We need a two-slot pop-up toaster for the breakfast range, for ordinary family kitchens in continental Europe. I'm planning on 200,000 a year. It runs on 230 V, 50 Hz through a CEE 7/7 plug, draws no more than 1,300 W, and has to pass EN 60335-2-9. It should take slices up to 120 mm long, 100 mm tall and 28 mm thick. Thin 12 mm slices have to stand in the middle and brown evenly too. People want to set the browning, stop it early, toast a bagel on one side, do frozen bread and keep toast warm.

Pushing the bread down shouldn't take more than 25 N, and someone will lean on the lever with 60 N once it's down. Toast should come up calmly, not jump out. Small pieces need to come up at least another 12 mm so you can grab them, without the toaster lifting off the counter. When the time is up, both live and neutral must open, even if a slice is jammed. It must not stay down without mains, and if somebody holds the lever down the heating still has to stop. Crumbs must come out without turning it over.

Keep it inside 340 mm long, 225 mm deep and 225 mm high with everything that sticks out, and under 2.5 kg. We have presses, welding, machining, moulding, wire forming, painting and board assembly in house. Regular suppliers do plating, die casting, extrusions, rubber, glass, heating elements, springs and catalogue parts.

The designer's answer:

## What the brief means in numbers

- 1,300 W at 230 V is at most 5.7 A through the mains switch.
- The heated field must cover 120 x 100 mm, and the passage must exceed 28 mm yet close on a 12 mm slice.
- At 2.2 kg (21.6 N, taken as 21 N), with the far foot pads 105 mm from the middle and the knob 152 mm out, lifting the knob raises the feet at 21 x 105 / 257 = 8.6 N. The lift for small pieces must stay well below that.
- The heat must stop in five cases: time up, cancel, jammed bread, mains failure and a lever held down.

## Slots side by side

One long slot for two slices needs 240 mm, plus 94 mm for the lever end and 70 mm for the other: 404 mm, against 340 allowed. Two slots of 140 x 38 mm at 56 mm pitch give 304 mm over the knob. One centre heater then serves both slots, so three cards do the work of four.

## Choices that settle the mechanism

| Question | Chosen | What loses, and why |
|---|---|---|
| Holding the lever | electromagnet | a mechanical catch stays latched without mains |
| Lever and shelves | separate, with 10.5 mm free play | if rigid, a jammed shelf keeps the contacts shut |
| Raising small pieces | slider lifts off its spring bracket | a spring above rest adds its force to the hand's, against 8.6 N |
| Thin slices | swinging grids | fixed grids 28 mm apart leave a 12 mm slice 16 mm to lean in |
| 12 V supply | own dropper winding | a tap on the heaters dies when their relays open, and the magnet lets go |

## Three carriages on one rod

Spring bracket, slider and bread bracket lie on one another on a 5 mm rod. Each has two dry PTFE bearings, because grease would collect crumbs. The finger presses 52.5 mm from the rod and the slider's bearings are 63 mm apart, so it locks only at a friction of 63 / (2 x 52.5) = 0.6. At 30 mm apart it would lock at 0.29.

The lever travels 80 mm. The shelves land after 70 mm, at the foot of slots in the end walls, and the slider runs on until its armature meets the magnet. If bread traps the shelves, the slider still rises 10 mm and the contacts part by about 3.6 mm.

The return spring has 0.7 mm wire, 9.5 mm mean diameter and 36 coils: 0.079 N/mm, so 4.4 N at rest and 10.7 N down. The magnet holds 45 N, against less than 16 N estimated from all springs. Near rest, spring less moving weight is about 3.2 N; through a 20 N s/m damper that is 0.16 m/s, a hop of about 1 mm.

For small pieces, slider and shelves rise 14 mm more by hand, until the knob's stem meets the top of its slot liner. No spring resists; weight brings them back.

## Gripping thick and thin slices

Each slot has two wire grids hanging from their upper rails, 32.5 mm apart at the knee. In the last 25 mm of travel the shelf's blade meets a leaf spring on each grid and swings it 9 degrees, which closes the knees to 9.5 mm. The leaf yields to thick bread. Slots in the chassis floor stop the grids short of the live ribbon.

## Heat and switching

The centre card takes 500 W and the outer pair 600 W, each on its own relay (not drawn), so bagel mode drops the outer pair. The dropper adds 34 W. The total of 1,134 W is 4.9 A, behind a 6.3 A fuse.

Plastic cams on the slider close live and neutral in the last of the stroke; open tips stand 3.8 mm apart. With the lever held down, the timer opens both relays. A 220 °C cut-out backs them up. Reflectors and the shell's sides stand at least 18 mm apart with air rising between them, and a heat shield guards the control board. Live heater strips pass 4.0 mm under the edge of the end wall's opening; 3.0 mm would leave no margin on 3 mm.

## Materials and processes at 200,000 a year

| Pieces | Material | Process and what it asks |
|---|---|---|
| Shell, its lugs | DC01, painted | drawn shell, stamped lugs; large radii, welding before paint |
| Top | 304, polished | domed; slot throats flanged from free edges |
| Band | 430, brushed | curved strip; constant height |
| Tray, shelves, bread bracket | 430 | progressive die; one thickness each |
| Floor, end walls, reflectors, shield, top frame, spring bracket | aluminised DX51D+AS, as zinc will not bear the chamber's heat for long | stamped; folded tabs join the chassis |
| Slider; armature | S355MC, zinc; DC01, nickel | stamped; the slider bends at a radius of one thickness, which takes this cold-forming grade |
| Grids; centring springs | 304 wire; 301 strip | bent, welded |
| Rod, knob stem | C10C, nickel | cold headed from wire |
| Return spring | spring steel | coiled |
| Contacts | phosphor bronze, tinned | stamped; generous bends |
| Base, tray handle | PP V0 | moulded; draft, cored bosses |
| Actuator, contact holders, carrier, liner, cord clamp | PBT-GF30 V0 | moulded |
| Knob; dial, buttons | ABS; PC-ABS, chromed | moulded; hidden gates |
| Light guide | clear PC | moulded |
| Boards; foot pads | FR4; rubber | etched and soldered; cut from sheet |

Bought: heater cards, magnet, damper, bearings, contact tips, cut-out, fused terminal block, potentiometer, switches, corded plug, earth terminals and fasteners.

## Building it from the base up

1. Rivet the band and slip it over the base; fix power board, cord and terminal block.
2. Stand heaters, end walls and reflectors on the floor. Drop in shelves and grids, add spring bracket and slider, and pass the rod through all three carriages.
3. Fit the top frame, fold the end walls' tabs over it and hook on the return spring. Screw the chassis down and wire it.
4. Fit liner, top and controls to the shell, connect its leads, lower it and drive four screws from below.
5. Add dial, cancel button, knob, tray and pads.

## Check against the brief

The model doesn't yet include the switched-mode 12 V supply that a held lever calls for.

| Target | Verdict |
|---|---|
| 340 x 225 x 225 mm | met: 304 x 202 x 201 over knob, dial and tray pull |
| Under 2.5 kg | about 2.2 kg estimated; to be weighed |
| Slices 120 x 100 x 12 to 28 mm | met: slots 140 mm long, gap 32.5 closing to 9.5 mm; ribbon spans 125 x 111 mm, so a slice pushed to one end overhangs it by 7.5 mm; if that edge stays pale, the ribbon must be widened or the slice kept off the end walls |
| Even browning; all modes | to be tested; timer firmware still to be written |
| Lever at most 25 N | to be tested with two thick bagels and dry cams: 23 N at best. Centring springs of 0.6 mm strip would take about 26 N, and about 18 N with ordinary bread (estimates). Theirs is 0.5 mm: (0.5 / 0.6)³ = 0.58 of the stiffness, so up to 0.42 x (26 - 18) = 3 N less. To save the 1 N that matters, 1 / 0.42 = 2.4 N of those 8 N must come from the springs. The grip on thin slices is to be tested too |
| 60 N lean | to be tested. On pads 105 mm out the toaster would tip at about 21 x 105 / (152 - 105) = 47 N on the knob, so two more stand at the lever's end, 124 mm out: 21 x 124 / (152 - 124) = 93 N, but 21 x 124 / (164 - 124) = 65 N at the knob's outer end, so tipping is to be tested there. Strength at 60 N to be tested: stem 130 MPa at the slider's nose with the push at the knob's middle, but 60 x (164 - 126) / 12.27 = 186 MPa with it at the outer end; up to 190 MPa at its thread neck, still to be worked out for the outer end; slider sheet unproven |
| Extra lift of 12 mm | met: 14 mm |
| Toaster stays on the counter | 3 to 5 N estimated against 8.6 N; to be tested |
| Calm rise | to be tested |
| 1,300 W | met: 1,134 W |
| Both poles open with jammed bread | met by the 10 mm free rise. At 9 mm the gap would be only about 2.8 mm; the cams slope at 45 degrees there, so the tenth millimetre adds about 0.8 mm at the tips: 3.6 mm, against 3.8 mm after a full rise; to be tested against the standard |
| No hold without mains | met: only the magnet holds |
| Held lever stops the heat | missed: the relays cut 1,100 W (to be tested with the firmware), but the dropper's 34 W stays on. A small switched-mode 12 V supply must replace it, at a higher price; its room and temperature beside the relays on the power board are still to be checked |
| Crumbs | met: tray pulls out at the back |
| EN 60335-2-9 | to be tested |

Weak spots still open, to be settled before release:

- With the lever held for minutes after time-up, the Zener diode reaches an estimated 148 °C, and 160 °C at 253 V, 10 over its rating. It must go with the dropper.
- Tray and floor bear on a polypropylene base. Temperatures there, at the knob, damper, cut-out, control board and centring springs need measuring on the first sample.

design.py (build123d, millimetres) builds the pieces and their assembly, and ends with product, the parts list, where each made piece names the folder of its shop programs. Its other words: bodies: what moves as one, the first standing still; joins: how the copies of a body hold; joints: a tree, each at 0 in the pose drawn; holds_by: the pair that keeps a setting, or hand, or load; stops: copies that meet at the end of a range; followers: pushed along until they touch; springs: their two ends; cables: drawn only; order: each copy with the way it comes from, and how far; show: about six seconds of the product at work; comes_out: pulls right out; limbs: a latch, tab or flap that bends as part of its piece; yearly: how many are made in a year; spec: the ratings, loads, sizes and flows of such a product; turn: leaves its place by turning. Part 1 of 2:

FILE: design.py
"""Two-slot pop-up toaster with high lift. Housing and chassis pieces have their origin on the table, under their middle."""
import math

from build123d import *


# Housing
LENGTH, WIDTH, END_R = 280, 172, 84
BASE_Z, BAND_Z, SHELL_Z, RIM_Z, CROWN = 8, 24, 42, 188, 13
SHOULDER_R, RIM, TOP_INSET, BAND_INSET = 10, 7, 7.6, 1
SLOT_L, SLOT_W, SLOT_R, SLOT_ROLL, SLOT_Y = 140, 38, 6, 4, 28
RELIEF_L, RELIEF_R, RELIEF_Z = 9, 4, (193, 190.5)  # the arches in the slots' inner and outer corners
THROAT_Z = 187  # the slots' flanges end here; the case's cooling air leaves under them
FOOT_R, FOOT_W, FOOT_ANGLE, FOOT_SPAN = 70, 12, 54, 28
LEVER_FOOT_ANGLE, LEVER_FOOT_SPAN = 13.7, 18  # two short feet, 124 out, keep the toaster from tipping when someone leans on the lever
SHELL_T, TOP_T, WALL, PAD_D, PAD_T, PAD_ANGLE, FOOT_Z = 0.6, 0.5, 2.4, 8, 4, 46, 1
BAND_T, BAND_H, BAND_ROOM = 0.5, 20, 0.35  # the base may grow by this much when warm
BAND_TAB, BAND_EYE, BAND_HOLE = 18, 8, 4.2  # the band's tabs, and the rivet's place from their ends
LEDGE_Z, LEDGE_IN = 185, 14  # the shell's ledge, on which the top stands
RIM_TAB_W, RIM_TAB_L, RIM_TAB_X = 6, 4, 40
EARTH_TAB_W, EARTH_TAB_L = 4.8, 8.5  # a 4.8 x 0.5 blade for a push-on receptacle
LUG_Z, LUG_R, LUG_ANGLE, LUG_T, LUG_W, LUG_SEAT = 43.5, 73, 73, 1.5, 10, 4.5  # the four lugs that the case screws enter
VENT_W, VENT_L, VENT_PITCH, VENTS, SIDE_VENT_L, SIDE_VENT_PITCH, SIDE_VENT_Y, END_VENT_X = 3, 48, 9, 11, 26, 32, 69, -118  # air inlets
END_X = LENGTH / 2 - END_R
SIDE_R = (END_X**2 + (WIDTH / 2) ** 2 - END_R**2) / (WIDTH - 2 * END_R)
DECK_Z = BASE_Z + WALL

# Controls: places from the dial's axis, depths from the shell's face
DIAL_Z, DIAL_D, DIAL_BORE, DIAL_OUT, DIAL_HOLE = 102, 33, 27, 13, 34.2
BEAD_D, BEAD_R, BEAD_H = 38.5, 2.5, 1.5  # the bead round the dial, by its crest
PANEL_ROLL, PANEL_LIP, LEVER_ROLL, LEVER_LIP, LIP_STOCK = 1.2, 1.9, 2.5, 3, 1  # radius and depth of the lips at the shell's openings, and the metal left for them
DIAL_STEP, DIAL_SET = 28, 3  # degrees between the eight settings, from keep-warm to 7; it stands at 3
BUTTON_DROP, BUTTON_PITCH, BUTTON_D, BUTTON_OUT, RING_D = 34, 25, 7.4, 1.5, 11
LEVER_Z, LEVER_SLOT_Z, LEVER_SLOT_L, LEVER_SLOT_W, THROAT = 150, 113, 109.5, 8.5, 6
KNOB_X, KNOB_L, KNOB_D, KNOB_CHAMFER, STEM_D, POINTER_Z = 141, 23, 14, 1.5, 5, 2
CARRIER_FACE, CARRIER_T, PANEL_DEPTH, CANCEL_SKIRT = 3.4, 2.4, 12, 5
STUD_COLLAR, STUD_HOLE, STUD_RECESS, NUT_H, WELD_NUT_H = 0.8, 5.2, 6.8, 4.65, 3.5  # M4 weld studs, flange nuts and weld nut
LINER_T, LINER_W, LINER_TAB_X, LINER_FOLD = 2, 17, (-46, 38), 3  # four staggered tabs of the slot's lip are folded over the liner
LATCH_W, LATCH_KEY, LATCH_END, BARB, BARB_Z = 5, 1.5, 7.8, 0.45, -6.3  # the dial's snap latches; two stand off centre, so it goes on one way only
KEY_H, KEY_SQUARE, KEY_HEAD, KEY_STEM, KEY_TRAVEL, KEY_PEGS = 7.3, 3.8, 1.8, 3, 0.3, 9  # 12 x 12 tactile switch with a square head
PANEL_W, PANEL_Y, PANEL_SCREWS, STUDS = 72, (-44, 27), [(-15, -19), (15, -19), (0, 22)], [(0, -51), (0, 34)]
POT_TURN, POT_PINS, POT_LUGS, LAMP_RISE = 200, [(-15, y) for y in (-3, 0, 3)], [(7.5, -13), (7.5, 13)], 8.5
BUTTONS = [(k * BUTTON_PITCH, -BUTTON_DROP) for k in (-1, 0, 1)]
KEYS = [*BUTTONS, (0, 0)]
LINER_TABS = [Rot(0, 0, turn) * Pos(x, LEVER_SLOT_W / 2) for turn in (0, 180) for x in LINER_TAB_X]

# Chassis
SHEET, FRAME_T, FLOOR_Z, FRAME_Z, FLOOR_X, WALL_X, SIDE_Y, CRUMB_W = 0.5, 0.8, 28.5, 183, 88, 70, 61, 28
TAB_W, TAB_L, TAB_SLOT, SIDE_TAB_Z = 6, 4, 1.3, (72, 160)
CARD_X, CARD_T, TONGUE_X, TONGUE_W, TERMINAL_X, TERMINAL_Z = 68, 0.5, 45, 12, -82, (53, 62, 44)  # the third eyelet is the dropper's
EYELET, STRIP_X, RIBBON_W, RIBBON_T, RIBBON_X, RIBBON_ROWS = 1.5, -66.5, 1, 0.1, 62, range(63, 174, 10)
FLOOR_SCREWS = [(x, y) for x in (-84, 84) for y in (-46, 46)]
EARTH, EARTH_STUD_Z, TERMINAL_T, CUTOUT_Y, CUTOUT_Z, CUTOUT_PITCH = (-86, 15), 64, 0.8, 7, 135, 24
SHIELD_X, SHIELD_Z, SHIELD_GAP, SHIELD_FEET = 55, (34, 150), 4.5, (42, 142)
SLOTS_Y, CARDS_Y = (-SLOT_Y, SLOT_Y), (-2 * SLOT_Y, 0, 2 * SLOT_Y)
WALL_MID, UNDER_FLOOR = WALL_X + SHEET / 2, FLOOR_Z - FRAME_T

# Carriage: spring bracket, slider and bread bracket lie on one another, each on two bearings on the rod
STROKE, LIFT = 80, 14
OVERRUN, FREE_PLAY = 10, 10.5  # the slider runs on after the shelves have landed, by less than their free play: only the magnet stops it
ROD_X, ROD_D, ROD_FOOT, COLLAR_D, COLLAR_Z, COLLAR_T = 100, 5, 7.5, 9, 181.5, 1.2
GUIDE_T, GUIDE_W, GUIDE_LOW, GUIDE_HIGH, BEARING_D, BEARING_LIP = 1.5, 11, 94.5, 158, 6.2, 0.8
SLIDER_Y, SLIDER_TAB, NOSE_X, PUSH_Z, PUSH_H, SWITCH_X = -8.5, 140, 126, 127.5, 4, 117
STEM_X, STEM_THREAD, STEM_NECK = 112.5, 6, 3.55  # its shoulder, and the M4 thread with the blank it is rolled on
STEM_HEAD_D, STEM_HEAD_X, STEM_END = 7, 146, 160.5  # its head in the knob
SPRING_Y, ANCHOR_Z, DAMPER_AT, DAMPER_D, DAMPER_SPIGOT, DAMPER_EYE = 19, 189.5, (104, 34), 16, 8, 3
DAMPER_BARB, DAMPER_WING, DAMPER_SLIT = 0.35, 5.5, 12
BRACKET_X, BRACKET_BAR, EAR_X = 84.5, 22, 95.5
SHELF_Z, SHELF_T, SHELF_HALF, SHELF_VEE, BLADE_Z = 133, 0.6, 18, 18, (-14, -2)
ROD_SECTION = [(0, ROD_FOOT), (ROD_D / 2 - 0.5, ROD_FOOT), (ROD_D / 2, ROD_FOOT + 0.5), (ROD_D / 2, COLLAR_Z), (COLLAR_D / 2, COLLAR_Z), (COLLAR_D / 2, COLLAR_Z + COLLAR_T),
               (ROD_D / 2, COLLAR_Z + COLLAR_T), (ROD_D / 2, FRAME_Z + 3.5), (ROD_D / 2 - 0.5, FRAME_Z + 4), (0, FRAME_Z + 4)]
STACK, FOOT_TOP, LANDING = GUIDE_T + 2 * BEARING_LIP, GUIDE_LOW + GUIDE_T, SHELF_Z + BLADE_Z[0] - STROKE + OVERRUN
GUIDES = [(GUIDE_LOW + k * (STACK + 0.5), GUIDE_HIGH + k * STACK) for k in range(3)]  # undersides of their flanges; only the upper bearings touch
RETURN_SPRING = dict(wire=0.7, outer=10.2, active_coils=36, free_length=38, fitted_length=ANCHOR_Z - FOOT_TOP - 0.1, ends="hooks")

# Centring grids: places from a grid's pivot, with y toward the heater behind it
PIVOT_Y, PIVOT_Z, SWING = 22, 178, 9
WIRE, RAIL, WIRE_BEND, BARS, BAR_PITCH, BAR_LINE = 1.5, 2, 3, 6, 25, [(-1.6, 3.5), (-5, -74), (1.5, -126)]
FOOT_RAIL_AT, PEG_X, PEG_L, PEG_TILT = (-0.64, -123), 66, 31, 8
CRANK_X, CRANK_L, CAM_T, CAM_W, CAM_ANGLE = -75.5, 14, 0.5, 8, 38
BARS_X = [(k - (BARS - 1) / 2) * BAR_PITCH for k in range(BARS)]
GRIDS = [(y, side) for y in SLOTS_Y for side in (-1, 1)]

# Mains switch and holding magnet: places from the magnet's axis
BOARD_T, POWER_TOP, POWER_SCREWS = 1.6, 20, [(9.5, 0), (0, -39.5), (0, 39.5)]
POWER_R, POWER_LEFT, POWER_Y, POWER_NOTCH = 78.5, -28, (-51, 44), (-7, -11)
WIRE_PADS = {"live in": (8, -19), "neutral in": (0, 31.5), "centre": (-11, -37.5), "outer": (-19, -37.5), "neutral": (8, 17), "dropper": (5, -35.5)}
POWER_SOCKET, PANEL_SOCKET = (-16, -46), (30.5, -10)
LEAF_Y, LEAF_T, LEAF_H, LEAF_W, LEAF_NOSE, PIN_PITCH = 19, 0.3, 35.5, 6, 2, 4
CONTACT_Y, CONTACT_T, HOLDER_H, TIP_Z, TIP_D, TIP_H = 25.2, 0.5, 4.5, 33.3, 3, 1  # the tips stand 3.8 apart
CAM_Y, DWELL = 23.6, 4.2  # the cams throw the leaves' noses 6.3, and run on straight for the last 1.5
MAGNET_H, MAGNET_PINS, ARMATURE_T, FINGER_X, FINGER_W = 26, [(x, y) for x in (-3.5, 3.5) for y in (-6, 6)], 2.5, 6, 6
ARMATURE_DROP = SLIDER_TAB - STROKE - POWER_TOP - MAGNET_H

# Crumb tray at the back, cord under the left end, mains leads along the front
TRAY_X, TRAY_Y, TRAY_Z, TRAY_H, TRAY_END, TRAY_RAIL_X = 68, (-64, 76), 13, 9.5, 7.2, 63
TRAY_SCREW_X, TRAY_SCREW_Z, HANDLE_DEPTH, PULL_W, PULL_L = 45, 3.9, 10, 50, 14
CATCH_Y, CATCH_L, CATCH_BITE, TRAY_NOTCH = -54, 17, 1.5, -53.6  # the finger that keeps the tray home
BLOCK_AT, BLOCK_PITCH, BLOCK_L, POLE_X = (-106, -30), 28, 22, 5  # the fused terminal block
CORD_D, CORD_X, CORD_HOLE_Y, CLAMP_Z, CLAMP_T, CLAMP_PITCH = 6.5, -102, 24, 22, 3.5, 16
TROUGH_Y, TROUGH_Z, GATE_W, GATE_PITCH = -75.5, 38, 1.5, 50
PILOT, CLEAR, SCREW_L = 2.3, 3.4, 9.5  # ST2.9 tapping screws
SHUT_OFF = 3  # degrees of draft where a mould's halves shut on each other

PANEL = Plane((0, -WIDTH / 2, DIAL_Z), x_dir=(1, 0, 0), z_dir=(0, -1, 0))
LEVER_SLOT = Plane((LENGTH / 2, 0, LEVER_SLOT_Z), x_dir=(0, 0, 1), z_dir=(1, 0, 0))
DROPPER = Pos(0, (CARD_T + RIBBON_T) / 2)
HOLDER = Pos(0, (LEAF_Y + CONTACT_Y) / 2, HOLDER_H / 2) * Plane.YZ.location
PANEL_HOLES = [(DIAL_HOLE, (0, 0)), *[(RING_D, place) for place in BUTTONS]]
RIM_TABS = [Pos(way * (LENGTH / 2 - TOP_INSET), 0) * Rot(0, 0, 90 - way * 90) for way in (1, -1)]
RIM_TABS += [Pos(0, way * (WIDTH / 2 - SIDE_R)) * Rot(0, 0, way * 90 + side * math.degrees(RIM_TAB_X / SIDE_R)) * Pos(SIDE_R - TOP_INSET, 0)
             for way in (1, -1) for side in (1, -1)]
EARTH_TAB = Pos(0, WIDTH / 2 - TOP_INSET) * Rot(0, 0, 90)
RELIEFS = [(end * SLOT_L / 2, way * (SLOT_Y + side * SLOT_W / 2), z) for end in (1, -1) for way in (1, -1) for side, z in zip((-1, 1), RELIEF_Z)]
FEET, PADS, LUGS = ([Pos(way * END_X, 0) * Rot(0, 0, 90 - way * 90 + side * angle) * Pos(radius, 0) for way in (1, -1) for side in (1, -1)]
                    for radius, angle in ((FOOT_R, FOOT_ANGLE), (FOOT_R, PAD_ANGLE), (LUG_R, LUG_ANGLE)))
LEVER_FEET = [Pos(END_X, 0) * Rot(0, 0, side * LEVER_FOOT_ANGLE) * Pos(FOOT_R, 0) for side in (1, -1)]
PADS += LEVER_FEET
UP, DOWN = (Align.CENTER, Align.CENTER, Align.MIN), (Align.CENTER, Align.CENTER, Align.MAX)
CUT = Mode.SUBTRACT


def oval(inset=0):
    """The plan of the housing: two round ends and two gently bowed sides."""
    turn = math.asin(END_X / (SIDE_R - END_R))
    x, y = END_X + (END_R - inset) * math.sin(turn), (END_R - inset) * math.cos(turn)
    with BuildSketch() as plan:
        with BuildLine():
            for way in (1, -1):
                ThreePointArc((way * x, -way * y), (way * (LENGTH / 2 - inset), 0), (way * x, way * y))
                ThreePointArc((way * x, way * y), (0, way * (WIDTH / 2 - inset)), (-way * x, way * y))
        make_face()
    return plan.sketch


def outline(points, radius):
    """A polygon with rounded corners."""
    with BuildSketch() as shape:
        with BuildLine():
            Polyline(*points, close=True)
        make_face()
        fillet(shape.vertices(), radius)
    return shape.sketch


def window(x0, x1, y0, y1, radius=0.4):
    """A rounded rectangle between two corners."""
    return outline([(x0, y0), (x1, y0), (x1, y1), (x0, y1)], radius)


def bent(plane, points, t, width, radius=None):
    """A strip of sheet bent along a middle line, centred on the plane."""
    with BuildPart() as strip:
        with BuildSketch(plane):
            with BuildLine() as middle:
                Polyline(*points)
                fillet(middle.vertices(), (radius or t) + t / 2)
            trace(line_width=t)
        extrude(amount=width / 2, both=True)
    return strip.part


def wire(line, d):
    """Round wire bent along a line."""
    with BuildPart() as body:
        with BuildSketch(Plane(line @ 0, z_dir=line % 0)):
            Circle(d / 2)
        sweep(path=line)
    return body.part


def turned(*points):
    """A half section of (radius, height) points, revolved about z."""
    with BuildPart() as body:
        with BuildSketch(Plane.XZ):
            with BuildLine():
                Polyline(*points, close=True)
            make_face()
        revolve()
    return body.part


def drafted(sketch, z0, z1, angle=1):
    """A sketch at z0, drawn to z1 and narrowing on the way."""
    with BuildPart() as prism:
        with BuildSketch(Plane.XY.offset(z0)):
            add(sketch)
        extrude(amount=z1 - z0)
        draft(prism.faces().filter_by(Plane.XY, reverse=True), Plane.XY.offset(z0), math.copysign(angle, z1 - z0))
    return prism.part


def pin(d, z0, z1):
    """A moulded boss or core pin: d across at its tip z1, with a degree of draft from its root z0."""
    return turned((0, z0), (d / 2 + abs(z1 - z0) / 60, z0), (d / 2, z1), (0, z1))


def at_height(part, z):
    return part.edges().filter_by(lambda e: abs(e.bounding_box().min.Z - z) + abs(e.bounding_box().max.Z - z) < 0.01)


# ---------------------------------------------------------------- housing

def shell_cup(skin=0, bottom=SHELL_Z):
    """The drawn cup as a solid: its outside, or its inside at one skin's depth."""
    with BuildPart() as cup:
        with BuildSketch(Plane.XY.offset(bottom)):
            add(oval(skin))
        extrude(amount=RIM_Z + 0.5 - skin - bottom)
        fillet(cup.edges().group_by(Axis.Z)[-1], SHOULDER_R - skin)
        with BuildSketch(Plane.XY.offset(LEDGE_Z - skin)):
            add(oval(RIM - skin))
        extrude(amount=SHOULDER_R, mode=CUT)
        fillet(cup.edges().group_by(Axis.Z)[-1], 2 * SHELL_T - skin)
        fillet(at_height(cup, LEDGE_Z - skin), SHELL_T + skin)
    return cup.part


def ledge_openings():
    with BuildSketch() as holes:
        add(oval(LEDGE_IN))
        with Locations(*RIM_TABS, EARTH_TAB):
            add(window(-1.2, 0.4, -RIM_TAB_W / 2 - 0.6, RIM_TAB_W / 2 + 0.6))
    return holes.sketch


def panel_holes(more):
    with BuildSketch() as holes:
        for d, place in PANEL_HOLES:
            with Locations(place):
                Circle(d / 2 + more)
    return holes.sketch


def lever_slot(more):
    with BuildSketch() as slot:
        SlotOverall(LEVER_SLOT_L + 2 * more, LEVER_SLOT_W + 2 * more)
    return slot.sketch


def pierced_slot():
    """The lever's slot before its lip and tabs are turned in."""
    with BuildSketch() as slot:
        add(lever_slot(-LIP_STOCK))
        with Locations(*LINER_TABS):
            RectangleRounded(TAB_W, 2 * (LIP_STOCK + LINER_T + LINER_FOLD), 0.5, mode=CUT)
    return slot.sketch


def shell_form(skin):
    """The cup with the bead round the dial and a rolled lip at each opening: its outside, or its inside at one skin's depth."""
    with BuildPart() as cup:
        add(shell_cup(skin))
        with Locations(PANEL.offset(BEAD_H - BEAD_R)):
            Torus(BEAD_D / 2, BEAD_R - skin)
        fillet(cup.edges(Select.NEW).filter_by(lambda e: (e @ 0.5 - PANEL.origin).length > BEAD_D / 2), BEAD_R + skin)
        for plane, holes, roll, lip in ((PANEL, panel_holes(skin), PANEL_ROLL, PANEL_LIP), (LEVER_SLOT, lever_slot(skin), LEVER_ROLL, LEVER_LIP)):
            with BuildSketch(plane.offset(-lip)):
                add(holes)
            extrude(amount=2 * lip, mode=CUT)
            fillet(cup.edges(Select.NEW), roll - skin)
    return cup.part


def make_shell(lips=True):
    form = shell_form if lips else shell_cup
    with BuildPart() as shell:
        add(form(0))
        add(form(SHELL_T), mode=CUT)
        with BuildSketch(Plane.XY.offset(LEDGE_Z)):
            add(ledge_openings())
        if not lips:
            with BuildSketch(PANEL):
                add(panel_holes(-LIP_STOCK))
            with BuildSketch(LEVER_SLOT):
                add(pierced_slot())
        extrude(amount=2, both=True, mode=CUT)
        if lips:
            y, z = SHELL_T / 2, -LEVER_LIP - LINER_T - SHELL_T / 2
            with Locations(LEVER_SLOT), Locations(*LINER_TABS):
                add(bent(Plane.YZ, [(y, 0.1 - LEVER_LIP), (y, z), (y + LINER_FOLD, z)], SHELL_T, TAB_W, 0.4))
    return shell.part


def slots(more, radius=SLOT_R):
    with BuildSketch() as pair:
        with GridLocations(0, 2 * SLOT_Y, 1, 2):
            RectangleRounded(SLOT_L + 2 * more, SLOT_W + 2 * more, radius + more)
    return pair.sketch


def top_form(skin, bottom):
    """The dome with its skirt and both throats as a solid: its outside, or its inside at one skin's depth."""
    with BuildPart() as dome:
        for size in (1, 0.85, 0.65, 0.4, 0.04):
            with BuildSketch(Plane.XY.offset(RIM_Z + CROWN * (1 - size**2.3) - skin)):
                add(oval(TOP_INSET + skin))
                scale(by=size)
        loft()
        with BuildSketch(Plane.XY.offset(bottom)):
            add(oval(TOP_INSET + skin))
        extrude(amount=RIM_Z - skin - bottom)
        fillet(at_height(dome, RIM_Z - skin), 3 * TOP_T - skin)
        with BuildSketch(Plane.XY.offset(bottom)):
            add(slots(skin))
        extrude(amount=3 * CROWN, mode=CUT)
        fillet(dome.edges(Select.NEW).filter_by_position(Axis.Z, RIM_Z, RIM_Z + CROWN), SLOT_ROLL - skin)
    return dome.part


def make_top(folded=True):
    under = LEDGE_Z - SHELL_T - TOP_T / 2
    with BuildPart() as relief:
        Box(2 * RELIEF_L, 2 * RELIEF_L, CROWN, align=DOWN)
        fillet(at_height(relief, 0), RELIEF_R)
    with BuildPart() as top:
        add(top_form(0, LEDGE_Z))
        add(top_form(TOP_T, LEDGE_Z), mode=CUT)
        with BuildSketch(Plane.XY.offset(LEDGE_Z)):
            add(slots(2 * TOP_T))
        extrude(amount=THROAT_Z - LEDGE_Z, mode=CUT)
        with Locations(*RELIEFS):
            add(relief.part, mode=CUT)
        with Locations(*RIM_TABS):  # six tabs, folded under the shell's ledge
            if folded:
                add(bent(Plane.XZ, [(-RIM_TAB_L, under), (-TOP_T / 2, under), (-TOP_T / 2, LEDGE_Z)], TOP_T, RIM_TAB_W, 0.4))
            else:
                with Locations((-TOP_T / 2, 0, LEDGE_Z)):
                    Box(TOP_T, RIM_TAB_W, RIM_TAB_L + 0.3, align=DOWN)
        with Locations(EARTH_TAB * Pos(-TOP_T / 2, 0, LEDGE_Z)):  # a seventh stays straight and takes the earth lead
            Box(TOP_T, EARTH_TAB_W, EARTH_TAB_L, align=DOWN)
    return top.part


def band_line():
    # the band's middle line; at the left end both its ends turn in as tabs, riveted together with an earth terminal
    with BuildSketch() as plan:
        add(oval(BAND_INSET + BAND_T / 2))
        with Locations((-LENGTH / 2, 0)):
            Rectangle(2 * BAND_TAB, BAND_T + 0.1, mode=CUT)
        fillet(plan.vertices().group_by(Axis.X)[0], 2 * BAND_T)
    return Wire(plan.edges().sort_by(SortBy.LENGTH)[1:])


def make_band():
    with BuildPart() as band:
        with BuildSketch():
            trace(band_line(), BAND_T)
        extrude(amount=BAND_H)
        with Locations((BAND_TAB - BAND_EYE - LENGTH / 2, 0, BAND_H / 2)):
            Cylinder(BAND_HOLE / 2, 4 * BAND_T, rotation=(90, 0, 0), mode=CUT)
    return band.part


def make_lug():
    leg = math.sqrt((END_R - SHELL_T) ** 2 - (LUG_W / 2) ** 2) - LUG_R - LUG_T / 2
    with BuildPart() as lug:
        add(bent(Plane.XZ, [(-4, LUG_T / 2), (leg, LUG_T / 2), (leg, 14)], LUG_T, LUG_W))
        Hole(PILOT / 2)
    return lug.part

def foot(span, inset=0):
    with BuildSketch() as plan:
        with BuildLine():
            CenterArc((-FOOT_R, 0), FOOT_R, -span / 2, span)
        trace(line_width=FOOT_W)
        fillet(plan.vertices(), 4)
        if inset:
            offset(amount=-inset)
    return plan.sketch


def make_foot_pad():
    with BuildPart() as pad:
        Cylinder(PAD_D / 2, PAD_T, align=UP)
    return pad.part


POWER_POSTS = [(SWITCH_X + x, y) for x, y in POWER_SCREWS]
CLAMP_POSTS = [(CORD_X + way * CLAMP_PITCH / 2, 0) for way in (-1, 1)]
BLOCK_POSTS = [(BLOCK_AT[0] + way * BLOCK_PITCH / 2, BLOCK_AT[1]) for way in (-1, 1)]

def tray_window():
    """The opening in the base's back wall, drafted outward. Only its ends are high enough for the tray's side walls, so the tray goes in one way up."""
    x, low, middle, high = TRAY_X + 1.3, TRAY_Z - 0.7, TRAY_Z + TRAY_END + 0.6, TRAY_Z + TRAY_H + 0.6
    end = [(x, low), (x, high), (x - 4, high), (x - 4, middle)]
    return Plane.XZ * drafted(outline([*end, *[(-x, z) for x, z in end[::-1]]], 0.8), -WIDTH / 2 - 2, -WIDTH / 2 + 14)


def catch_window():
    return window(TRAY_X - CATCH_BITE - 0.8, TRAY_X + 4.8, TRAY_Y[0] + 4.5, CATCH_Y + CATCH_L + 1, 0.8)


def base_room():
    with BuildPart() as room:
        add(drafted(oval(BAND_INSET + 2.5), LUG_Z - 1, DECK_Z))
        fillet(at_height(room, DECK_Z), SHOULDER_R - WALL)
        # a fence makes a trough for the mains leads, and three gates pinch them in it
        with Locations((0, TROUGH_Y)):
            add(drafted(window(-TRAY_X, TRAY_X, GATE_W / 2, GATE_W / 2 + 1.8), DECK_Z, TROUGH_Z, 0.6), mode=CUT)
            with GridLocations(GATE_PITCH, 0, 3, 1):
                add(drafted(window(-0.9, 0.9, -10, -GATE_W / 2), DECK_Z, TROUGH_Z, 0.6), mode=CUT)
    return room.part


def make_base():
    with BuildPart() as base:
        add(drafted(oval(BAND_INSET), BAND_Z, BASE_Z, 1.5))
        fillet(at_height(base, BASE_Z), SHOULDER_R)
        add(drafted(oval(BAND_INSET + BAND_T + BAND_ROOM), BAND_Z, LUG_Z - 1))  # upstand behind the band
        add(base_room(), mode=CUT)
        feet = ((FEET, FOOT_SPAN), (LEVER_FEET, LEVER_FOOT_SPAN))
        for places, span in feet:
            with Locations(*places):
                add(drafted(foot(span), BASE_Z + 1, FOOT_Z, 2))
        fillet(at_height(base, FOOT_Z), 0.8)
        for places, span in feet:
            with Locations(*places):
                add(drafted(foot(span, 2.1), BAND_Z / 2, PAD_T + 1.2), mode=CUT)
        with BuildSketch(), Locations(*PADS):  # six flats bite into each pad
            RegularPolygon(PAD_D / 2 - 0.4, 6, major_radius=False)
        extrude(amount=PAD_T, mode=CUT)
        # tray rails, flared guides, catch and stop, the cord's saddle and the rib under the magnet
        for way in (-1, 1):
            with Locations((way * TRAY_RAIL_X, 0)):
                add(drafted(window(-0.8, 0.8, TRAY_Y[0], TRAY_Y[1] - 4), DECK_Z, TRAY_Z))
            face = [(TRAY_X + 0.6, TRAY_Y[0] + 6), (TRAY_X + 0.6, TRAY_Y[1] - 32), (TRAY_X + 4, TRAY_Y[1] - 14)]
            guide = [*face, *[(x + WALL, y) for x, y in face[::-1]]]
            add(drafted(outline([(way * x, y) for x, y in guide], 0.4), DECK_Z, TRAY_Z + 6))
        with Locations((TRAY_X, CATCH_Y)):
            add(drafted(outline([(1.5, -3.6), (1.5, 3.6), (-CATCH_BITE - 0.1, 0)], 0.4), DECK_Z, TRAY_Z + 6))
        add(drafted(window(-20, 20, TRAY_Y[0] - 1.7, TRAY_Y[0] + 0.1), DECK_Z, TRAY_Z + 6))
        add(drafted(window(CLAMP_POSTS[0][0], CLAMP_POSTS[1][0], -1, 1), DECK_Z, CLAMP_Z - CORD_D + 1.5))
        add(drafted(window(SWITCH_X - 6, POWER_POSTS[0][0], -0.8, 0.8), DECK_Z, POWER_TOP - BOARD_T))
        # bosses, and the socket for the rod's foot
        with Locations(*LUGS):
            add(pin(9.2, DECK_Z - 0.5, LUG_Z))
            add(pin(6.2, BASE_Z - 1, LUG_Z - LUG_SEAT), mode=CUT)
            Hole(CLEAR / 2 + 0.2)
        for places, top in ((FLOOR_SCREWS, UNDER_FLOOR), (POWER_POSTS, POWER_TOP - BOARD_T), (CLAMP_POSTS + BLOCK_POSTS, CLAMP_Z)):
            with Locations(*places):
                add(pin(6.2, DECK_Z - 0.5, top))
                add(turned((0, top), (PILOT / 2 + 0.05, top), (PILOT / 2 - 0.1, DECK_Z - 0.6), (0, DECK_Z - 0.6)), mode=CUT)
        with Locations((ROD_X, 0)):
            add(pin(9, DECK_Z, DECK_Z + 2))
            add(pin(9, BASE_Z, ROD_FOOT - 2.3))
            add(pin(ROD_D + 0.2, DECK_Z + 2, ROD_FOOT), mode=CUT)
        # air inlets, cord hole, the opening that frees the catch, tray window and the slit for the band's tabs
        with BuildSketch(Plane.XY.offset(BASE_Z)):
            with GridLocations(VENT_PITCH, 2 * SLOT_Y, VENTS, 2):
                SlotOverall(VENT_L, VENT_W, rotation=90)
            with GridLocations(SIDE_VENT_PITCH, 2 * SIDE_VENT_Y, 4, 2):
                SlotOverall(SIDE_VENT_L, VENT_W)
            with Locations((END_VENT_X, 0)), GridLocations(0, VENT_PITCH, 1, 4):
                SlotOverall(10, VENT_W)
            with Locations((CORD_X, CORD_HOLE_Y)):
                SlotOverall(20, CORD_D + 1.5, rotation=90)
            add(catch_window())
        extrude(amount=WALL, mode=CUT)
        add(tray_window(), mode=CUT)
        add(drafted(window(-LENGTH / 2, -LENGTH / 2 + 6, -1.4, 1.4), LUG_Z, BAND_Z), mode=CUT)
    return base.part


def make_tray():
    (front, back), t = TRAY_Y, SHEET
    with BuildPart() as tray:
        side = TRAY_X - t / 2
        add(bent(Plane.XZ.offset(-(front + back) / 2), [(-side, TRAY_H), (-side, t / 2), (side, t / 2), (side, TRAY_H)], t, back - front - 3))
        add(bent(Plane.YZ, [(front + t / 2, TRAY_END), (front + t / 2, t / 2), (back - t / 2, t / 2), (back - t / 2, TRAY_END)], t, 2 * TRAY_X - 3))
        with Locations(Plane.XZ.offset(-back)), GridLocations(2 * TRAY_SCREW_X, 0, 2, 1), Locations((0, TRAY_SCREW_Z)):
            Cylinder(CLEAR / 2, 2 * t, mode=CUT)
        with BuildSketch(), Locations((TRAY_X, TRAY_NOTCH)):  # notch for the catch
            RectangleRounded(2 * CATCH_BITE + 2, 5.2, 0.8)
        extrude(amount=TRAY_H, mode=CUT)
    return tray.part


def make_tray_handle():
    # its z runs outward from the tray's back wall; finger and thumb take it by the pull
    half, deep = TRAY_END - TRAY_SCREW_Z, HANDLE_DEPTH
    with BuildPart() as handle:
        add(drafted(window(-TRAY_X - 2, TRAY_X + 2, -2 * half, 2 * half, 3), deep, deep + WALL, 3))
        add(drafted(window(-PULL_W / 2, PULL_W / 2, half, half + WALL, 1), deep + WALL, deep + WALL + PULL_L))
        fillet(at_height(handle, deep + WALL + PULL_L), 0.6)
        add(drafted(window(-TRAY_X + 4, TRAY_X - 4, -0.75, 0.75), deep, 0))
        with GridLocations(2 * TRAY_SCREW_X, 0, 2, 1):
            add(drafted(window(-0.75, 0.75, -half, half), deep, 0))
            add(pin(5.8, deep, 0))
            add(pin(PILOT - 0.2, 0, deep + 0.6), mode=CUT)
    return handle.part


def make_cord_clamp():
    with BuildPart() as clamp:
        add(drafted(window(-CLAMP_PITCH / 2 - 4.5, CLAMP_PITCH / 2 + 4.5, -5, 5, 4), 0, CLAMP_T))
        with GridLocations(CLAMP_PITCH, 0, 2, 1):
            add(pin(CLEAR, 0, WALL), mode=CUT)
            add(pin(6, CLAMP_T, WALL), mode=CUT)
    return clamp.part


# ---------------------------------------------------------------- chassis

def chassis_slots(tabs):
    """What floor and top frame share: slots for the walls' tabs and the heater cards' tongues."""
    with BuildSketch() as holes:
        with Locations(*[(way * WALL_MID, y) for way in (-1, 1) for y in tabs]):
            RectangleRounded(TAB_SLOT, TAB_W + 0.4, 0.4)
        with GridLocations(2 * TONGUE_X, 2 * SLOT_Y, 2, 3):
            RectangleRounded(TONGUE_W + 1, CARD_T + 0.5, 0.4)
    return holes.sketch


def make_floor():
    y, z, edge = SIDE_Y + FRAME_T / 2, FLOOR_Z - FRAME_T / 2, TRAY_Z + TRAY_H + 0.6
    peg = PIVOT_Y + FOOT_RAIL_AT[0] + (PIVOT_Z + FOOT_RAIL_AT[1] - UNDER_FLOOR) * math.tan(math.radians(PEG_TILT))
    with BuildPart() as floor:
        with BuildSketch(Plane.XY.offset(z)):
            add(window(-FLOOR_X, FLOOR_X, 1 - SIDE_Y, SIDE_Y - 1, 4))
            with Locations(EARTH):  # seat for the earth stud
                RectangleRounded(12, 12, 2)
        extrude(amount=FRAME_T / 2, both=True)
        add(bent(Plane.YZ, [(-y, edge), (-y, z), (y, z), (y, edge)], FRAME_T, 2 * TRAY_X + 4))  # these flanges keep the tray down
        with BuildSketch(Plane.XY.offset(z)):
            add(chassis_slots(SLOTS_Y))
            with GridLocations(0, 2 * SLOT_Y, 1, 2):
                RectangleRounded(2 * PEG_X - 8, CRUMB_W, 4)
            with GridLocations(2 * PEG_X, 2 * SLOT_Y, 2, 2):  # the grids' pegs run here; the ends keep them off the heaters
                SlotOverall(2 * peg + RAIL + 0.05, RAIL + 1.2, rotation=90)
            with Locations(*FLOOR_SCREWS):
                Circle(CLEAR / 2 + 0.1)
        extrude(amount=FRAME_T, both=True, mode=CUT)
    return floor.part


def wall_tab(through, folded):
    """A tab along +y that passes a sheet of that thickness and is folded over it toward +z."""
    if folded:
        return bent(Plane.YZ, [(-1, 0), (through + SHEET / 2, 0), (through + SHEET / 2, TAB_L)], SHEET, TAB_W, 0.4)
    with BuildPart() as tab:
        with Locations((0, -1)):
            Box(TAB_W, 1 + through + TAB_L, SHEET, align=(Align.CENTER, Align.MIN, Align.CENTER))
    return tab.part


def make_end_wall(folded=True):
    """One piece serves both ends, either way round. It lies flat here: x across the toaster, y up, z outward.
    Its slots are open, so that it drops over the heaters' terminals, and shelves and grids drop into it."""
    with BuildPart() as wall:
        with BuildSketch():
            add(window(-SIDE_Y, SIDE_Y, FLOOR_Z, FRAME_Z, 1))
            with GridLocations(2 * SLOT_Y, 0, 2, 1):
                add(window(-0.8, 0.8, LANDING, FRAME_Z + 1, 0.25), mode=CUT)
            for y in CARDS_Y:
                add(window(y - (8 if y < 0 else 5), y + (8 if y > 0 else 5), 0, TERMINAL_Z[1] + 5.5, 1), mode=CUT)
            with Locations(*[(y + side * PIVOT_Y, FRAME_Z) for y, side in GRIDS]):
                SlotCenterToCenter(2 * (FRAME_Z - PIVOT_Z), RAIL + 0.2, rotation=90, mode=CUT)
            with Locations((0, CUTOUT_Z)), GridLocations(2 * CUTOUT_Y, CUTOUT_PITCH, 2, 2):
                Circle(3.1 / 2, mode=CUT)
        extrude(amount=SHEET / 2, both=True)
        with Locations((0, FRAME_Z)):  # this one only locates the strip between the shelves
            add(wall_tab(FRAME_T, False))
        with Locations(*[Pos(y, FRAME_Z) for y in CARDS_Y[::2]], *[Pos(y, FLOOR_Z) * Rot(0, 0, 180) for y in SLOTS_Y]):
            add(wall_tab(FRAME_T, folded))
        with Locations(*[Pos(way * SIDE_Y, z) * Rot(0, 0, -way * 90) for way in (-1, 1) for z in SIDE_TAB_Z]):
            add(wall_tab(SHEET, folded))
    return wall.part


def make_reflector():
    """One piece serves both sides; its inner face lies at y = 0."""
    y, low, high = SHEET / 2, FLOOR_Z + SHEET / 2, FRAME_Z - 0.5 - SHEET / 2
    with BuildPart() as reflector:
        add(bent(Plane.YZ, [(-4, low), (y, low), (y, high), (-4, high)], SHEET, 2 * WALL_X - 2))
        with BuildSketch(Plane.XZ):
            add(window(-WALL_X - 6, WALL_X + 6, FLOOR_Z + 2, FRAME_Z - 2.5, 2))
        extrude(amount=-SHEET)
        with BuildSketch(Plane.XZ):
            with Locations(*[(way * WALL_MID, z) for way in (-1, 1) for z in SIDE_TAB_Z]):
                RectangleRounded(TAB_SLOT, TAB_W + 0.4, 0.4)
        extrude(amount=-SHEET, mode=CUT)
    return reflector.part


def make_heat_shield():
    """It stands on four narrow feet, at y = 0, between reflector and control board; air from the base's vents rises on both its sides."""
    y, x = -SHIELD_GAP - SHEET / 2, SHIELD_X + 2
    with BuildPart() as shield:
        with BuildSketch(Plane.XZ.offset(SHIELD_GAP)):
            add(window(-SHIELD_X, SHIELD_X, *SHIELD_Z, 3))
        extrude(amount=SHEET)
        for z in SHIELD_FEET:
            add(bent(Plane.XY.offset(z), [(-x - 8, -SHEET / 2), (-x, -SHEET / 2), (-x, y), (x, y), (x, -SHEET / 2), (x + 8, -SHEET / 2)], SHEET, TAB_W))
    return shield.part


def hook_slots():
    """The return spring hooks round the neck between these."""
    with BuildSketch() as pair:
        with GridLocations(8.5, 0, 2, 1):
            RectangleRounded(4.5, 2, 0.8)
    return pair.sketch


def make_top_frame():
    x, y, z = WALL_X + 6, SIDE_Y + SHEET + 0.5 + FRAME_T / 2, FRAME_Z + FRAME_T / 2
    nose, back, room, arm = DAMPER_AT[0] + 7, DAMPER_AT[1] + 7, RETURN_SPRING["outer"] / 2 + 0.8, ANCHOR_Z + FRAME_T / 2
    with BuildPart() as frame:
        with BuildSketch(Plane.XY.offset(z)):
            add(window(-x, x, 1 - SIDE_Y, SIDE_Y - 1, 3))
            add(outline([(0, -18), (x, -18), (nose, -6), (nose, back), (0, back)], 3))
            add(window(ROD_X - 12.5, nose + 2, SPRING_Y - room, SPRING_Y + room, 0.6), mode=CUT)
        extrude(amount=FRAME_T / 2, both=True)
        add(bent(Plane.YZ, [(-y, z - 7), (-y, z), (y, z), (y, z - 7)], FRAME_T, 2 * WALL_X))
        add(bent(Plane.XZ.offset(-SPRING_Y), [(x, z), (ROD_X - 10, z), (ROD_X - 10, arm), (ROD_X + 8.5, arm)], FRAME_T, 8))  # the return spring hangs on this arm
        with BuildSketch(Plane.XY.offset(FRAME_Z)):
            add(chassis_slots(CARDS_Y))
            add(slots(0, 2))  # flush with the end walls, so that no slice catches under it
            with Locations((ROD_X, 0)):
                Circle(ROD_D / 2 + 0.1)
            with Locations((ROD_X, SPRING_Y)):
                add(hook_slots())
            with Locations(DAMPER_AT):
                Circle(DAMPER_SPIGOT / 2)
        extrude(amount=CROWN, mode=CUT)
    return frame.part


def make_heater(eyelets=2):
    """The mica card of a bought heater. Thick strips, which stay cool, lead from its windings through the left end wall to the eyelets."""
    heights = TERMINAL_Z[:eyelets]
    with BuildPart() as card:
        with BuildSketch(Plane.XZ):
            add(window(-CARD_X, CARD_X, FLOOR_Z, FRAME_Z - 0.6, 2))
            add(window(TERMINAL_X - 4, 0, min(heights) - 4, max(heights) + 4, 2))
            with GridLocations(2 * TONGUE_X, 0, 2, 1):
                add(window(-TONGUE_W / 2, TONGUE_W / 2, FLOOR_Z - 3, FRAME_Z + 3, 1))
        extrude(amount=CARD_T / 2, both=True)
        with BuildSketch(Plane.XZ):
            for z in heights:
                add(window(TERMINAL_X - EYELET, STRIP_X, z - EYELET, z + EYELET))
            with GridLocations(RIBBON_X, 0, 3, 1):  # retainers over the windings' middle and turns
                add(window(-2.5, 2.5, min(heights) - 2, RIBBON_ROWS[-1] + 5))
        extrude(amount=CARD_T / 2 + 0.5, both=True)
        with GridLocations(0, CARD_T + RIBBON_T, 1, 2):
            add(make_winding(), mode=CUT)
        if eyelets > 2:
            add(DROPPER * make_dropper(), mode=CUT)
    return card.part


def ribbon(*points):
    # a winding on one face of a card; the heater's maker sets its section and run to the rating
    with BuildPart() as run:
        with BuildSketch(Plane.XZ):
            with BuildLine():
                Polyline(*points)
            trace(line_width=RIBBON_W)
        extrude(amount=RIBBON_T / 2, both=True)
    return run.part


def make_winding():
    (low, high, _), edge = TERMINAL_Z, STRIP_X + RIBBON_W / 2
    rows = [(way * RIBBON_X, z) for k, z in enumerate(RIBBON_ROWS) for way in (-1, 1)[:: (-1) ** k]]
    return ribbon((STRIP_X, low), (-RIBBON_X, low), *rows[:-1], (edge, RIBBON_ROWS[-1]), (edge, high - EYELET))


def make_dropper():
    """A fine winding under the centre heater, from its neutral strip to an eyelet of its own. It feeds the 12 V supply, whether the heaters are on or off."""
    (end, _, start), edge = TERMINAL_Z, STRIP_X + RIBBON_W / 2
    return ribbon((STRIP_X, start), (RIBBON_X, start), (RIBBON_X, (start + end) / 2), (edge, (start + end) / 2), (edge, end - RIBBON_W / 2))


def grid_line():
    """One wire makes all the bars of a grid, turning beyond the rails. Each bar has a knee, so that a slice is held there and at its foot."""
    with BuildLine() as line:
        FilletPolyline(*[(x, y, z) for k, x in enumerate(BARS_X) for y, z in BAR_LINE[:: (-1) ** k]], radius=WIRE_BEND)
    return line.wire()


def pivot_line():
    """The upper rail lies in notches of both end walls, and ends outside one in a crank."""
    with BuildLine() as line:
        FilletPolyline((WALL_X + 4, 0), (CRANK_X, 0), (CRANK_X, -CRANK_L), radius=WIRE_BEND)
    return line.wire()


def foot_line():
    """The lower rail ends in two pegs."""
    with BuildLine(Plane.XZ) as line:
        FilletPolyline((-PEG_X, -PEG_L), (-PEG_X, 0), (PEG_X, 0), (PEG_X, -PEG_L), radius=WIRE_BEND)
    return line.wire()


def centring_line():
    """From under the crank, over the shelf's blade, down behind it and back below it as a ramp. The blade meets the ramp in its last 25 of travel
    and swings the grid shut; the leaf yields to a thick slice. Above that the grid hangs open by its weight, and touches nothing that moves."""
    behind, top, slope = -PIVOT_Y - 4, -(RAIL + CAM_T) / 2, math.radians(CAM_ANGLE)
    _, y, z = (Rot(SWING, 0, 0) * Pos(0, -PIVOT_Y - SHELF_T / 2, LANDING - PIVOT_Z)).position  # the edge of the landed blade, seen from the shut grid
    ramp = lambda at: (at, z - (at - y + CAM_T / 2 / math.cos(slope)) / math.tan(slope))
    with BuildLine() as line:
        FilletPolyline((-WIRE_BEND - 1, top), (behind, top), ramp(behind), ramp(y + 2), radius=5 * CAM_T)
    return line.wire()


def make_grid_wire():
    return wire(grid_line(), WIRE)


def make_pivot_rail():
    return wire(pivot_line(), RAIL)


def make_foot_rail():
    return wire(foot_line(), RAIL)


def make_centring_spring():
    with BuildPart() as leaf:
        with BuildSketch():
            trace(centring_line(), CAM_T)
        extrude(amount=CAM_W / 2, both=True)
    return leaf.part


# ---------------------------------------------------------------- carriage

def make_shelf():
    """An upright blade with a vee of fingers; the grids' bars pass between them."""
    with BuildPart() as shelf:
        with BuildSketch(Plane.XZ):
            add(window(CRANK_X - CAM_W / 2 - 0.5, EAR_X, *BLADE_Z, 1))
        extrude(amount=SHELF_T / 2, both=True)
        for side in (-1, 1):
            tip = (side * SHELF_HALF, SHELF_HALF * math.tan(math.radians(SHELF_VEE)))
            with GridLocations(BAR_PITCH, 0, BARS - 1, 1):
                add(bent(Plane.YZ.offset(side * 5.5), [(0, BLADE_Z[0] / 2), (0, 0), tip], SHELF_T, 9))
    return shelf.part


def make_bracket():
    """Its origin is on the rod's axis. The shelves are spot welded to its ears; the slider's tongue pushes it down by the window."""
    t, web, (low, high) = GUIDE_T, BRACKET_X - ROD_X, GUIDES[2]
    blade, ear = SHELF_Z + sum(BLADE_Z) / 2, SLOT_Y - SHELF_T / 2 - t / 2
    with BuildPart() as bracket:
        add(bent(Plane.XZ, [(GUIDE_W / 2, low + t / 2), (web, low + t / 2), (web, high + t / 2), (GUIDE_W / 2, high + t / 2)], t, GUIDE_W))
        add(bent(Plane.XY.offset(blade), [(EAR_X - ROD_X, -ear), (web, -ear), (web, ear), (EAR_X - ROD_X, ear)], t, BRACKET_BAR))
        with BuildSketch(Plane.YZ.offset(web)):
            add(window(SLIDER_Y - t / 2 - 0.3, SLIDER_Y + t / 2 + 0.3, PUSH_Z - FREE_PLAY, PUSH_Z + PUSH_H + 0.5, 0.25))
        extrude(amount=t, both=True, mode=CUT)
        Cylinder(BEARING_D / 2, FRAME_Z, align=UP, mode=CUT)
    return bracket.part

def make_slider():
    """Its origin is on the rod's axis. Its bearings lie further apart than the knob stands from the rod, so that it doesn't jam.
    The knob's stem passes the nose and is screwed to the flange behind it."""
    t, h, (low, high) = GUIDE_T, GUIDE_W / 2, GUIDES[1]
    tongue, seat, tab, nose = (x - ROD_X for x in (BRACKET_X - 2.5, STEM_X - t / 2, SWITCH_X, NOSE_X - t / 2))
    foot, step, top, edge = low + 3.5, SLIDER_TAB + 3.5, high - 2, h + 1
    with BuildPart() as slider:
        with BuildSketch(Plane.XZ.offset(-SLIDER_Y)):
            add(outline([(-edge, foot), (edge, foot), (edge, step), (nose - 2.75, step), (nose - 2.75, top), (-edge, top),
                         (-edge, PUSH_Z + PUSH_H), (tongue, PUSH_Z + PUSH_H), (tongue, PUSH_Z), (-edge, PUSH_Z)], 0.8))
        extrude(amount=t / 2, both=True)
        for x, width, root, z, reach in ((0, GUIDE_W, foot + 1, low, h), (1, GUIDE_W + 2, top - 1, high, h), (tab, 9, step + 1, SLIDER_TAB, 6)):
            add(bent(Plane.YZ.offset(x), [(SLIDER_Y, root), (SLIDER_Y, z + t / 2), (reach, z + t / 2)], t, width))
        add(bent(Plane.XZ, [(0, high + t / 2), (seat, high + t / 2), (seat, LEVER_Z - h)], t, GUIDE_W))
        add(bent(Plane.XY.offset(LEVER_Z), [(tab, SLIDER_Y), (nose, SLIDER_Y), (nose, h)], t, GUIDE_W))
        Cylinder(BEARING_D / 2, FRAME_Z, align=UP, mode=CUT)
        with Locations((tab, 0, SLIDER_TAB)):
            Cylinder(3.1 / 2, t, align=UP, mode=CUT)
        for x, d in ((seat, 4.1), (nose, STEM_D + 0.1)):
            with Locations((x, 0, LEVER_Z)):
                Cylinder(d / 2, t, rotation=(0, 90, 0), mode=CUT)
    return slider.part


def make_spring_bracket():
    """Its origin is on the rod's axis. The return spring pulls its foot up against the damper, which sets the rest height; for the high lift the slider rises off it."""
    t, h, (low, high), (x, y) = GUIDE_T, GUIDE_W / 2, GUIDES[0], (DAMPER_AT[0] - ROD_X, DAMPER_AT[1])
    web = -h - 2.75
    with BuildPart() as bracket:
        add(bent(Plane.XZ.offset(-h - 3.5), [(0, low + t / 2), (web, low + t / 2), (web, high + t / 2), (0, high + t / 2)], t, 5))
        with BuildSketch(Plane.XY.offset(low)):
            add(outline([(-h, -h), (h, -h), (h, SPRING_Y), (x + 4.5, y - 4), (x + 4.5, y + 4.5), (x - 4.5, y + 4.5), (-h, SPRING_Y + 6)], 1))
            Circle(BEARING_D / 2, mode=CUT)
            with Locations((0, SPRING_Y)):
                add(hook_slots(), rotation=90, mode=CUT)
            with Locations((x, y)):
                Circle(DAMPER_EYE / 2, mode=CUT)
        with BuildSketch(Plane.XY.offset(high)):
            add(window(-h, h, -h, h + 7, 1))
            Circle(BEARING_D / 2, mode=CUT)
        extrude(amount=t)
    return bracket.part


def stem_section(thread):
    """Half the knob's stem, from its shoulder, with the thread at that diameter."""
    r, big, tip, head, end = STEM_D / 2, STEM_HEAD_D / 2, -STEM_THREAD, STEM_HEAD_X - STEM_X, STEM_END - STEM_X
    threaded = [(thread / 2, tip + 0.5), (thread / 2, -0.7), (STEM_NECK / 2, -0.7)] if thread > STEM_NECK else [(thread / 2, tip + 0.25)]
    return [(0, tip), (1.5, tip), *threaded, (STEM_NECK / 2, 0), (r, 0), (r, head - 2), (big, head), (big, end - 0.4), (big - 0.4, end), (0, end)]


def make_knob_stem():
    """The knob is moulded over its knurled head. It is screwed in once the case is on, with a locking patch on the thread."""
    return turned(*stem_section(4))


def make_rod():
    """Its foot stands in the base; its collar, just under the top frame, keeps it there."""
    return turned(*ROD_SECTION)


def make_spring(sizes):
    outer, inner, length = sizes["outer"] / 2, sizes["outer"] / 2 - sizes["wire"], sizes["fitted_length"]
    return turned((inner, 0), (outer, 0), (outer, length), (inner, length))


def finger_flanks():
    """The room of both snap fingers and of the windows above their barbs; its sides lean more, for there steel shuts on steel."""
    half = FINGER_W / 2 + 0.5
    with BuildPart() as room:
        with PolarLocations(FINGER_X, 2):
            add(drafted(window(-1.9, 4, -half, half, 0.9), 0, -ARMATURE_DROP - 2, SHUT_OFF))
    return room.part


def finger_windows():
    """What the mould leaves open above both barbs; their floors carry the armature."""
    with BuildPart() as windows:
        add(drafted(window(-FINGER_X - 0.2, FINGER_X + 0.2, -FINGER_W, FINGER_W), 0, -ARMATURE_DROP))
        add(finger_flanks(), mode=Mode.INTERSECT)
    return windows.part


def make_actuator():
    """Its origin is under the slider's tab. Two cams close the leaves; two snap fingers carry the armature, which floats 0.3."""
    foot_z, tip, toe = ARMATURE_T + 0.3 - ARMATURE_DROP, -ARMATURE_DROP - 2, -DWELL - 9.5
    with BuildPart() as fingers:
        with PolarLocations(FINGER_X, 2):
            add(drafted(window(-1.1, 2, -FINGER_W, FINGER_W), -2, tip))
            with Locations(Pos(0, 0, tip) * Rot(0, -30, 0)):  # lead-in
                Box(2, 2 * FINGER_W, 4, align=(Align.MAX, Align.CENTER, Align.CENTER), mode=CUT)
        add(finger_flanks(), mode=Mode.INTERSECT)
    with BuildPart() as actuator:
        with BuildSketch(Plane.YZ):
            Polygon((0, 0), (0, foot_z), (9.6, foot_z), (11, toe), (CAM_Y - 7.8, toe), (CAM_Y - 1.8, toe + 6), (CAM_Y, -DWELL), (CAM_Y + 0.05, 0), align=None)
            mirror(about=Plane.YZ)
        extrude(amount=2, both=True)
        add(drafted(window(-1.3, 1.3, -CAM_Y - 2, CAM_Y + 2), 0, toe), mode=Mode.INTERSECT)
        add(drafted(window(-FINGER_X - 2.5, FINGER_X + 2.5, -12, 12, 2), 0, -2))
        add(drafted(window(-FINGER_X, FINGER_X, 6.1, 7.6), 0, GUIDE_T))  # keys it to the tab's edge
        add(pin(6, -2, foot_z))
        add(fingers.part)
        add(finger_windows(), mode=CUT)
        add(pin(PILOT - 0.15, 0, GUIDE_T - SCREW_L - 1), mode=CUT)
    return actuator.part


def make_armature():
    with BuildPart() as armature:
        with BuildSketch():
            RectangleRounded(2 * FINGER_X + 4, 18, 1.5)
            with GridLocations(2 * FINGER_X + 3.6, 0, 2, 1):
                RectangleRounded(4, FINGER_W + 0.4, 0.3, mode=CUT)
        extrude(amount=ARMATURE_T)
    return armature.part


def solder_pins(t):
    with BuildPart() as pins:
        with GridLocations(PIN_PITCH, 0, 2, 1):
            Box(1.2, t, 3, align=DOWN)
    return pins.part


def make_contact_leaf():
    """Its y points away from the magnet. The cam works on the nose above its tip."""
    with BuildPart() as leaf:
        add(bent(Plane.YZ, [(0, 0), (0, LEAF_H), (-LEAF_NOSE, LEAF_H + LEAF_NOSE), (0.5, LEAF_H + 2 * LEAF_NOSE + 0.5)], LEAF_T, LEAF_W, 3 * LEAF_T))
        add(solder_pins(LEAF_T))
    return leaf.part


def make_fixed_contact():
    with BuildPart() as contact:
        Box(LEAF_W, CONTACT_T, TIP_Z + 2.5, align=UP)
        add(solder_pins(CONTACT_T))
    return contact.part


def contact_pair():
    """Leaf and fixed contact as they lie in their holder: x away from the magnet, y up."""
    return [HOLDER.inverse() * Pos(0, y) * strip for y, strip in ((LEAF_Y, make_contact_leaf()), (CONTACT_Y, make_fixed_contact()))]


def make_contact_holder():
    """It is moulded over both strips: it sets their gap, and clamps them over their whole width above the solder pins."""
    x, y = (CONTACT_Y - LEAF_Y) / 2 + 2, HOLDER_H / 2
    with BuildPart() as holder:
        for end in (-LEAF_W / 2 - 1.5, LEAF_W / 2 + 1.5):
            add(drafted(window(-x, x, -y, y, 0.6), 0, end, 0.6))
            add(pin(1.8, end, 0), mode=CUT)
        add(contact_pair(), mode=CUT)
    return holder.part


def make_power_board():
    with BuildPart() as board:
        with BuildSketch():
            with Locations((END_X - SWITCH_X, 0)):
                Circle(POWER_R)
            add(window(POWER_LEFT, POWER_R, *POWER_Y, 2), mode=Mode.INTERSECT)
            add(window(2 * POWER_LEFT, *POWER_NOTCH, POWER_R, 1), mode=CUT)  # the carriage dips through here
            with Locations(*POWER_SCREWS):
                Circle(3.2 / 2, mode=CUT)
            with Locations(*[(0, way * y) for way in (-1, 1) for y in (LEAF_Y, CONTACT_Y)]), GridLocations(PIN_PITCH, 0, 2, 1):
                Circle(1.5 / 2, mode=CUT)
            with Locations(*MAGNET_PINS):
                Circle(1 / 2, mode=CUT)
            with Locations(*WIRE_PADS.values()):
                Circle(1.6 / 2, mode=CUT)
        extrude(amount=BOARD_T)
    return board.part


def make_magnet():
    with BuildPart() as magnet:
        Box(10, 16, MAGNET_H - 3, align=UP)
        with GridLocations(0, 11.5, 1, 2):
            Box(8, 4.5, MAGNET_H, align=UP)
        with Locations(*MAGNET_PINS):
            Cylinder(0.4, 3, align=DOWN)
    return magnet.part


# ---------------------------------------------------------------- controls; z runs outward from the shell's face

def make_knob():
    r = KNOB_D / 2
    with BuildPart() as knob:
        with BuildSketch(Plane.XZ):
            with BuildLine():
                side = Polyline((r - 0.15, 7), (r, KNOB_L - KNOB_CHAMFER), (r - KNOB_CHAMFER, KNOB_L), (0, KNOB_L), (0, 0), (4.4, 0))
                TangentArc(side @ 0, side @ 1, tangent=-(side % 0))
            make_face()
        revolve()
        with Locations((0, 0, STEM_X - KNOB_X)):
            add(make_knob_stem(), mode=CUT)
    return knob.part


def latch_gaps():
    """Four gaps in the dial's sleeve, which leave its snap latches."""
    r = DIAL_D / 2
    with BuildPart() as gaps:
        with Locations((0, LATCH_KEY)), GridLocations(LATCH_W + r, LATCH_W + r, 2, 2):
            add(drafted(window(-r / 2, r / 2, -r / 2, r / 2), -LATCH_END, -0.5, SHUT_OFF))
    return gaps.part
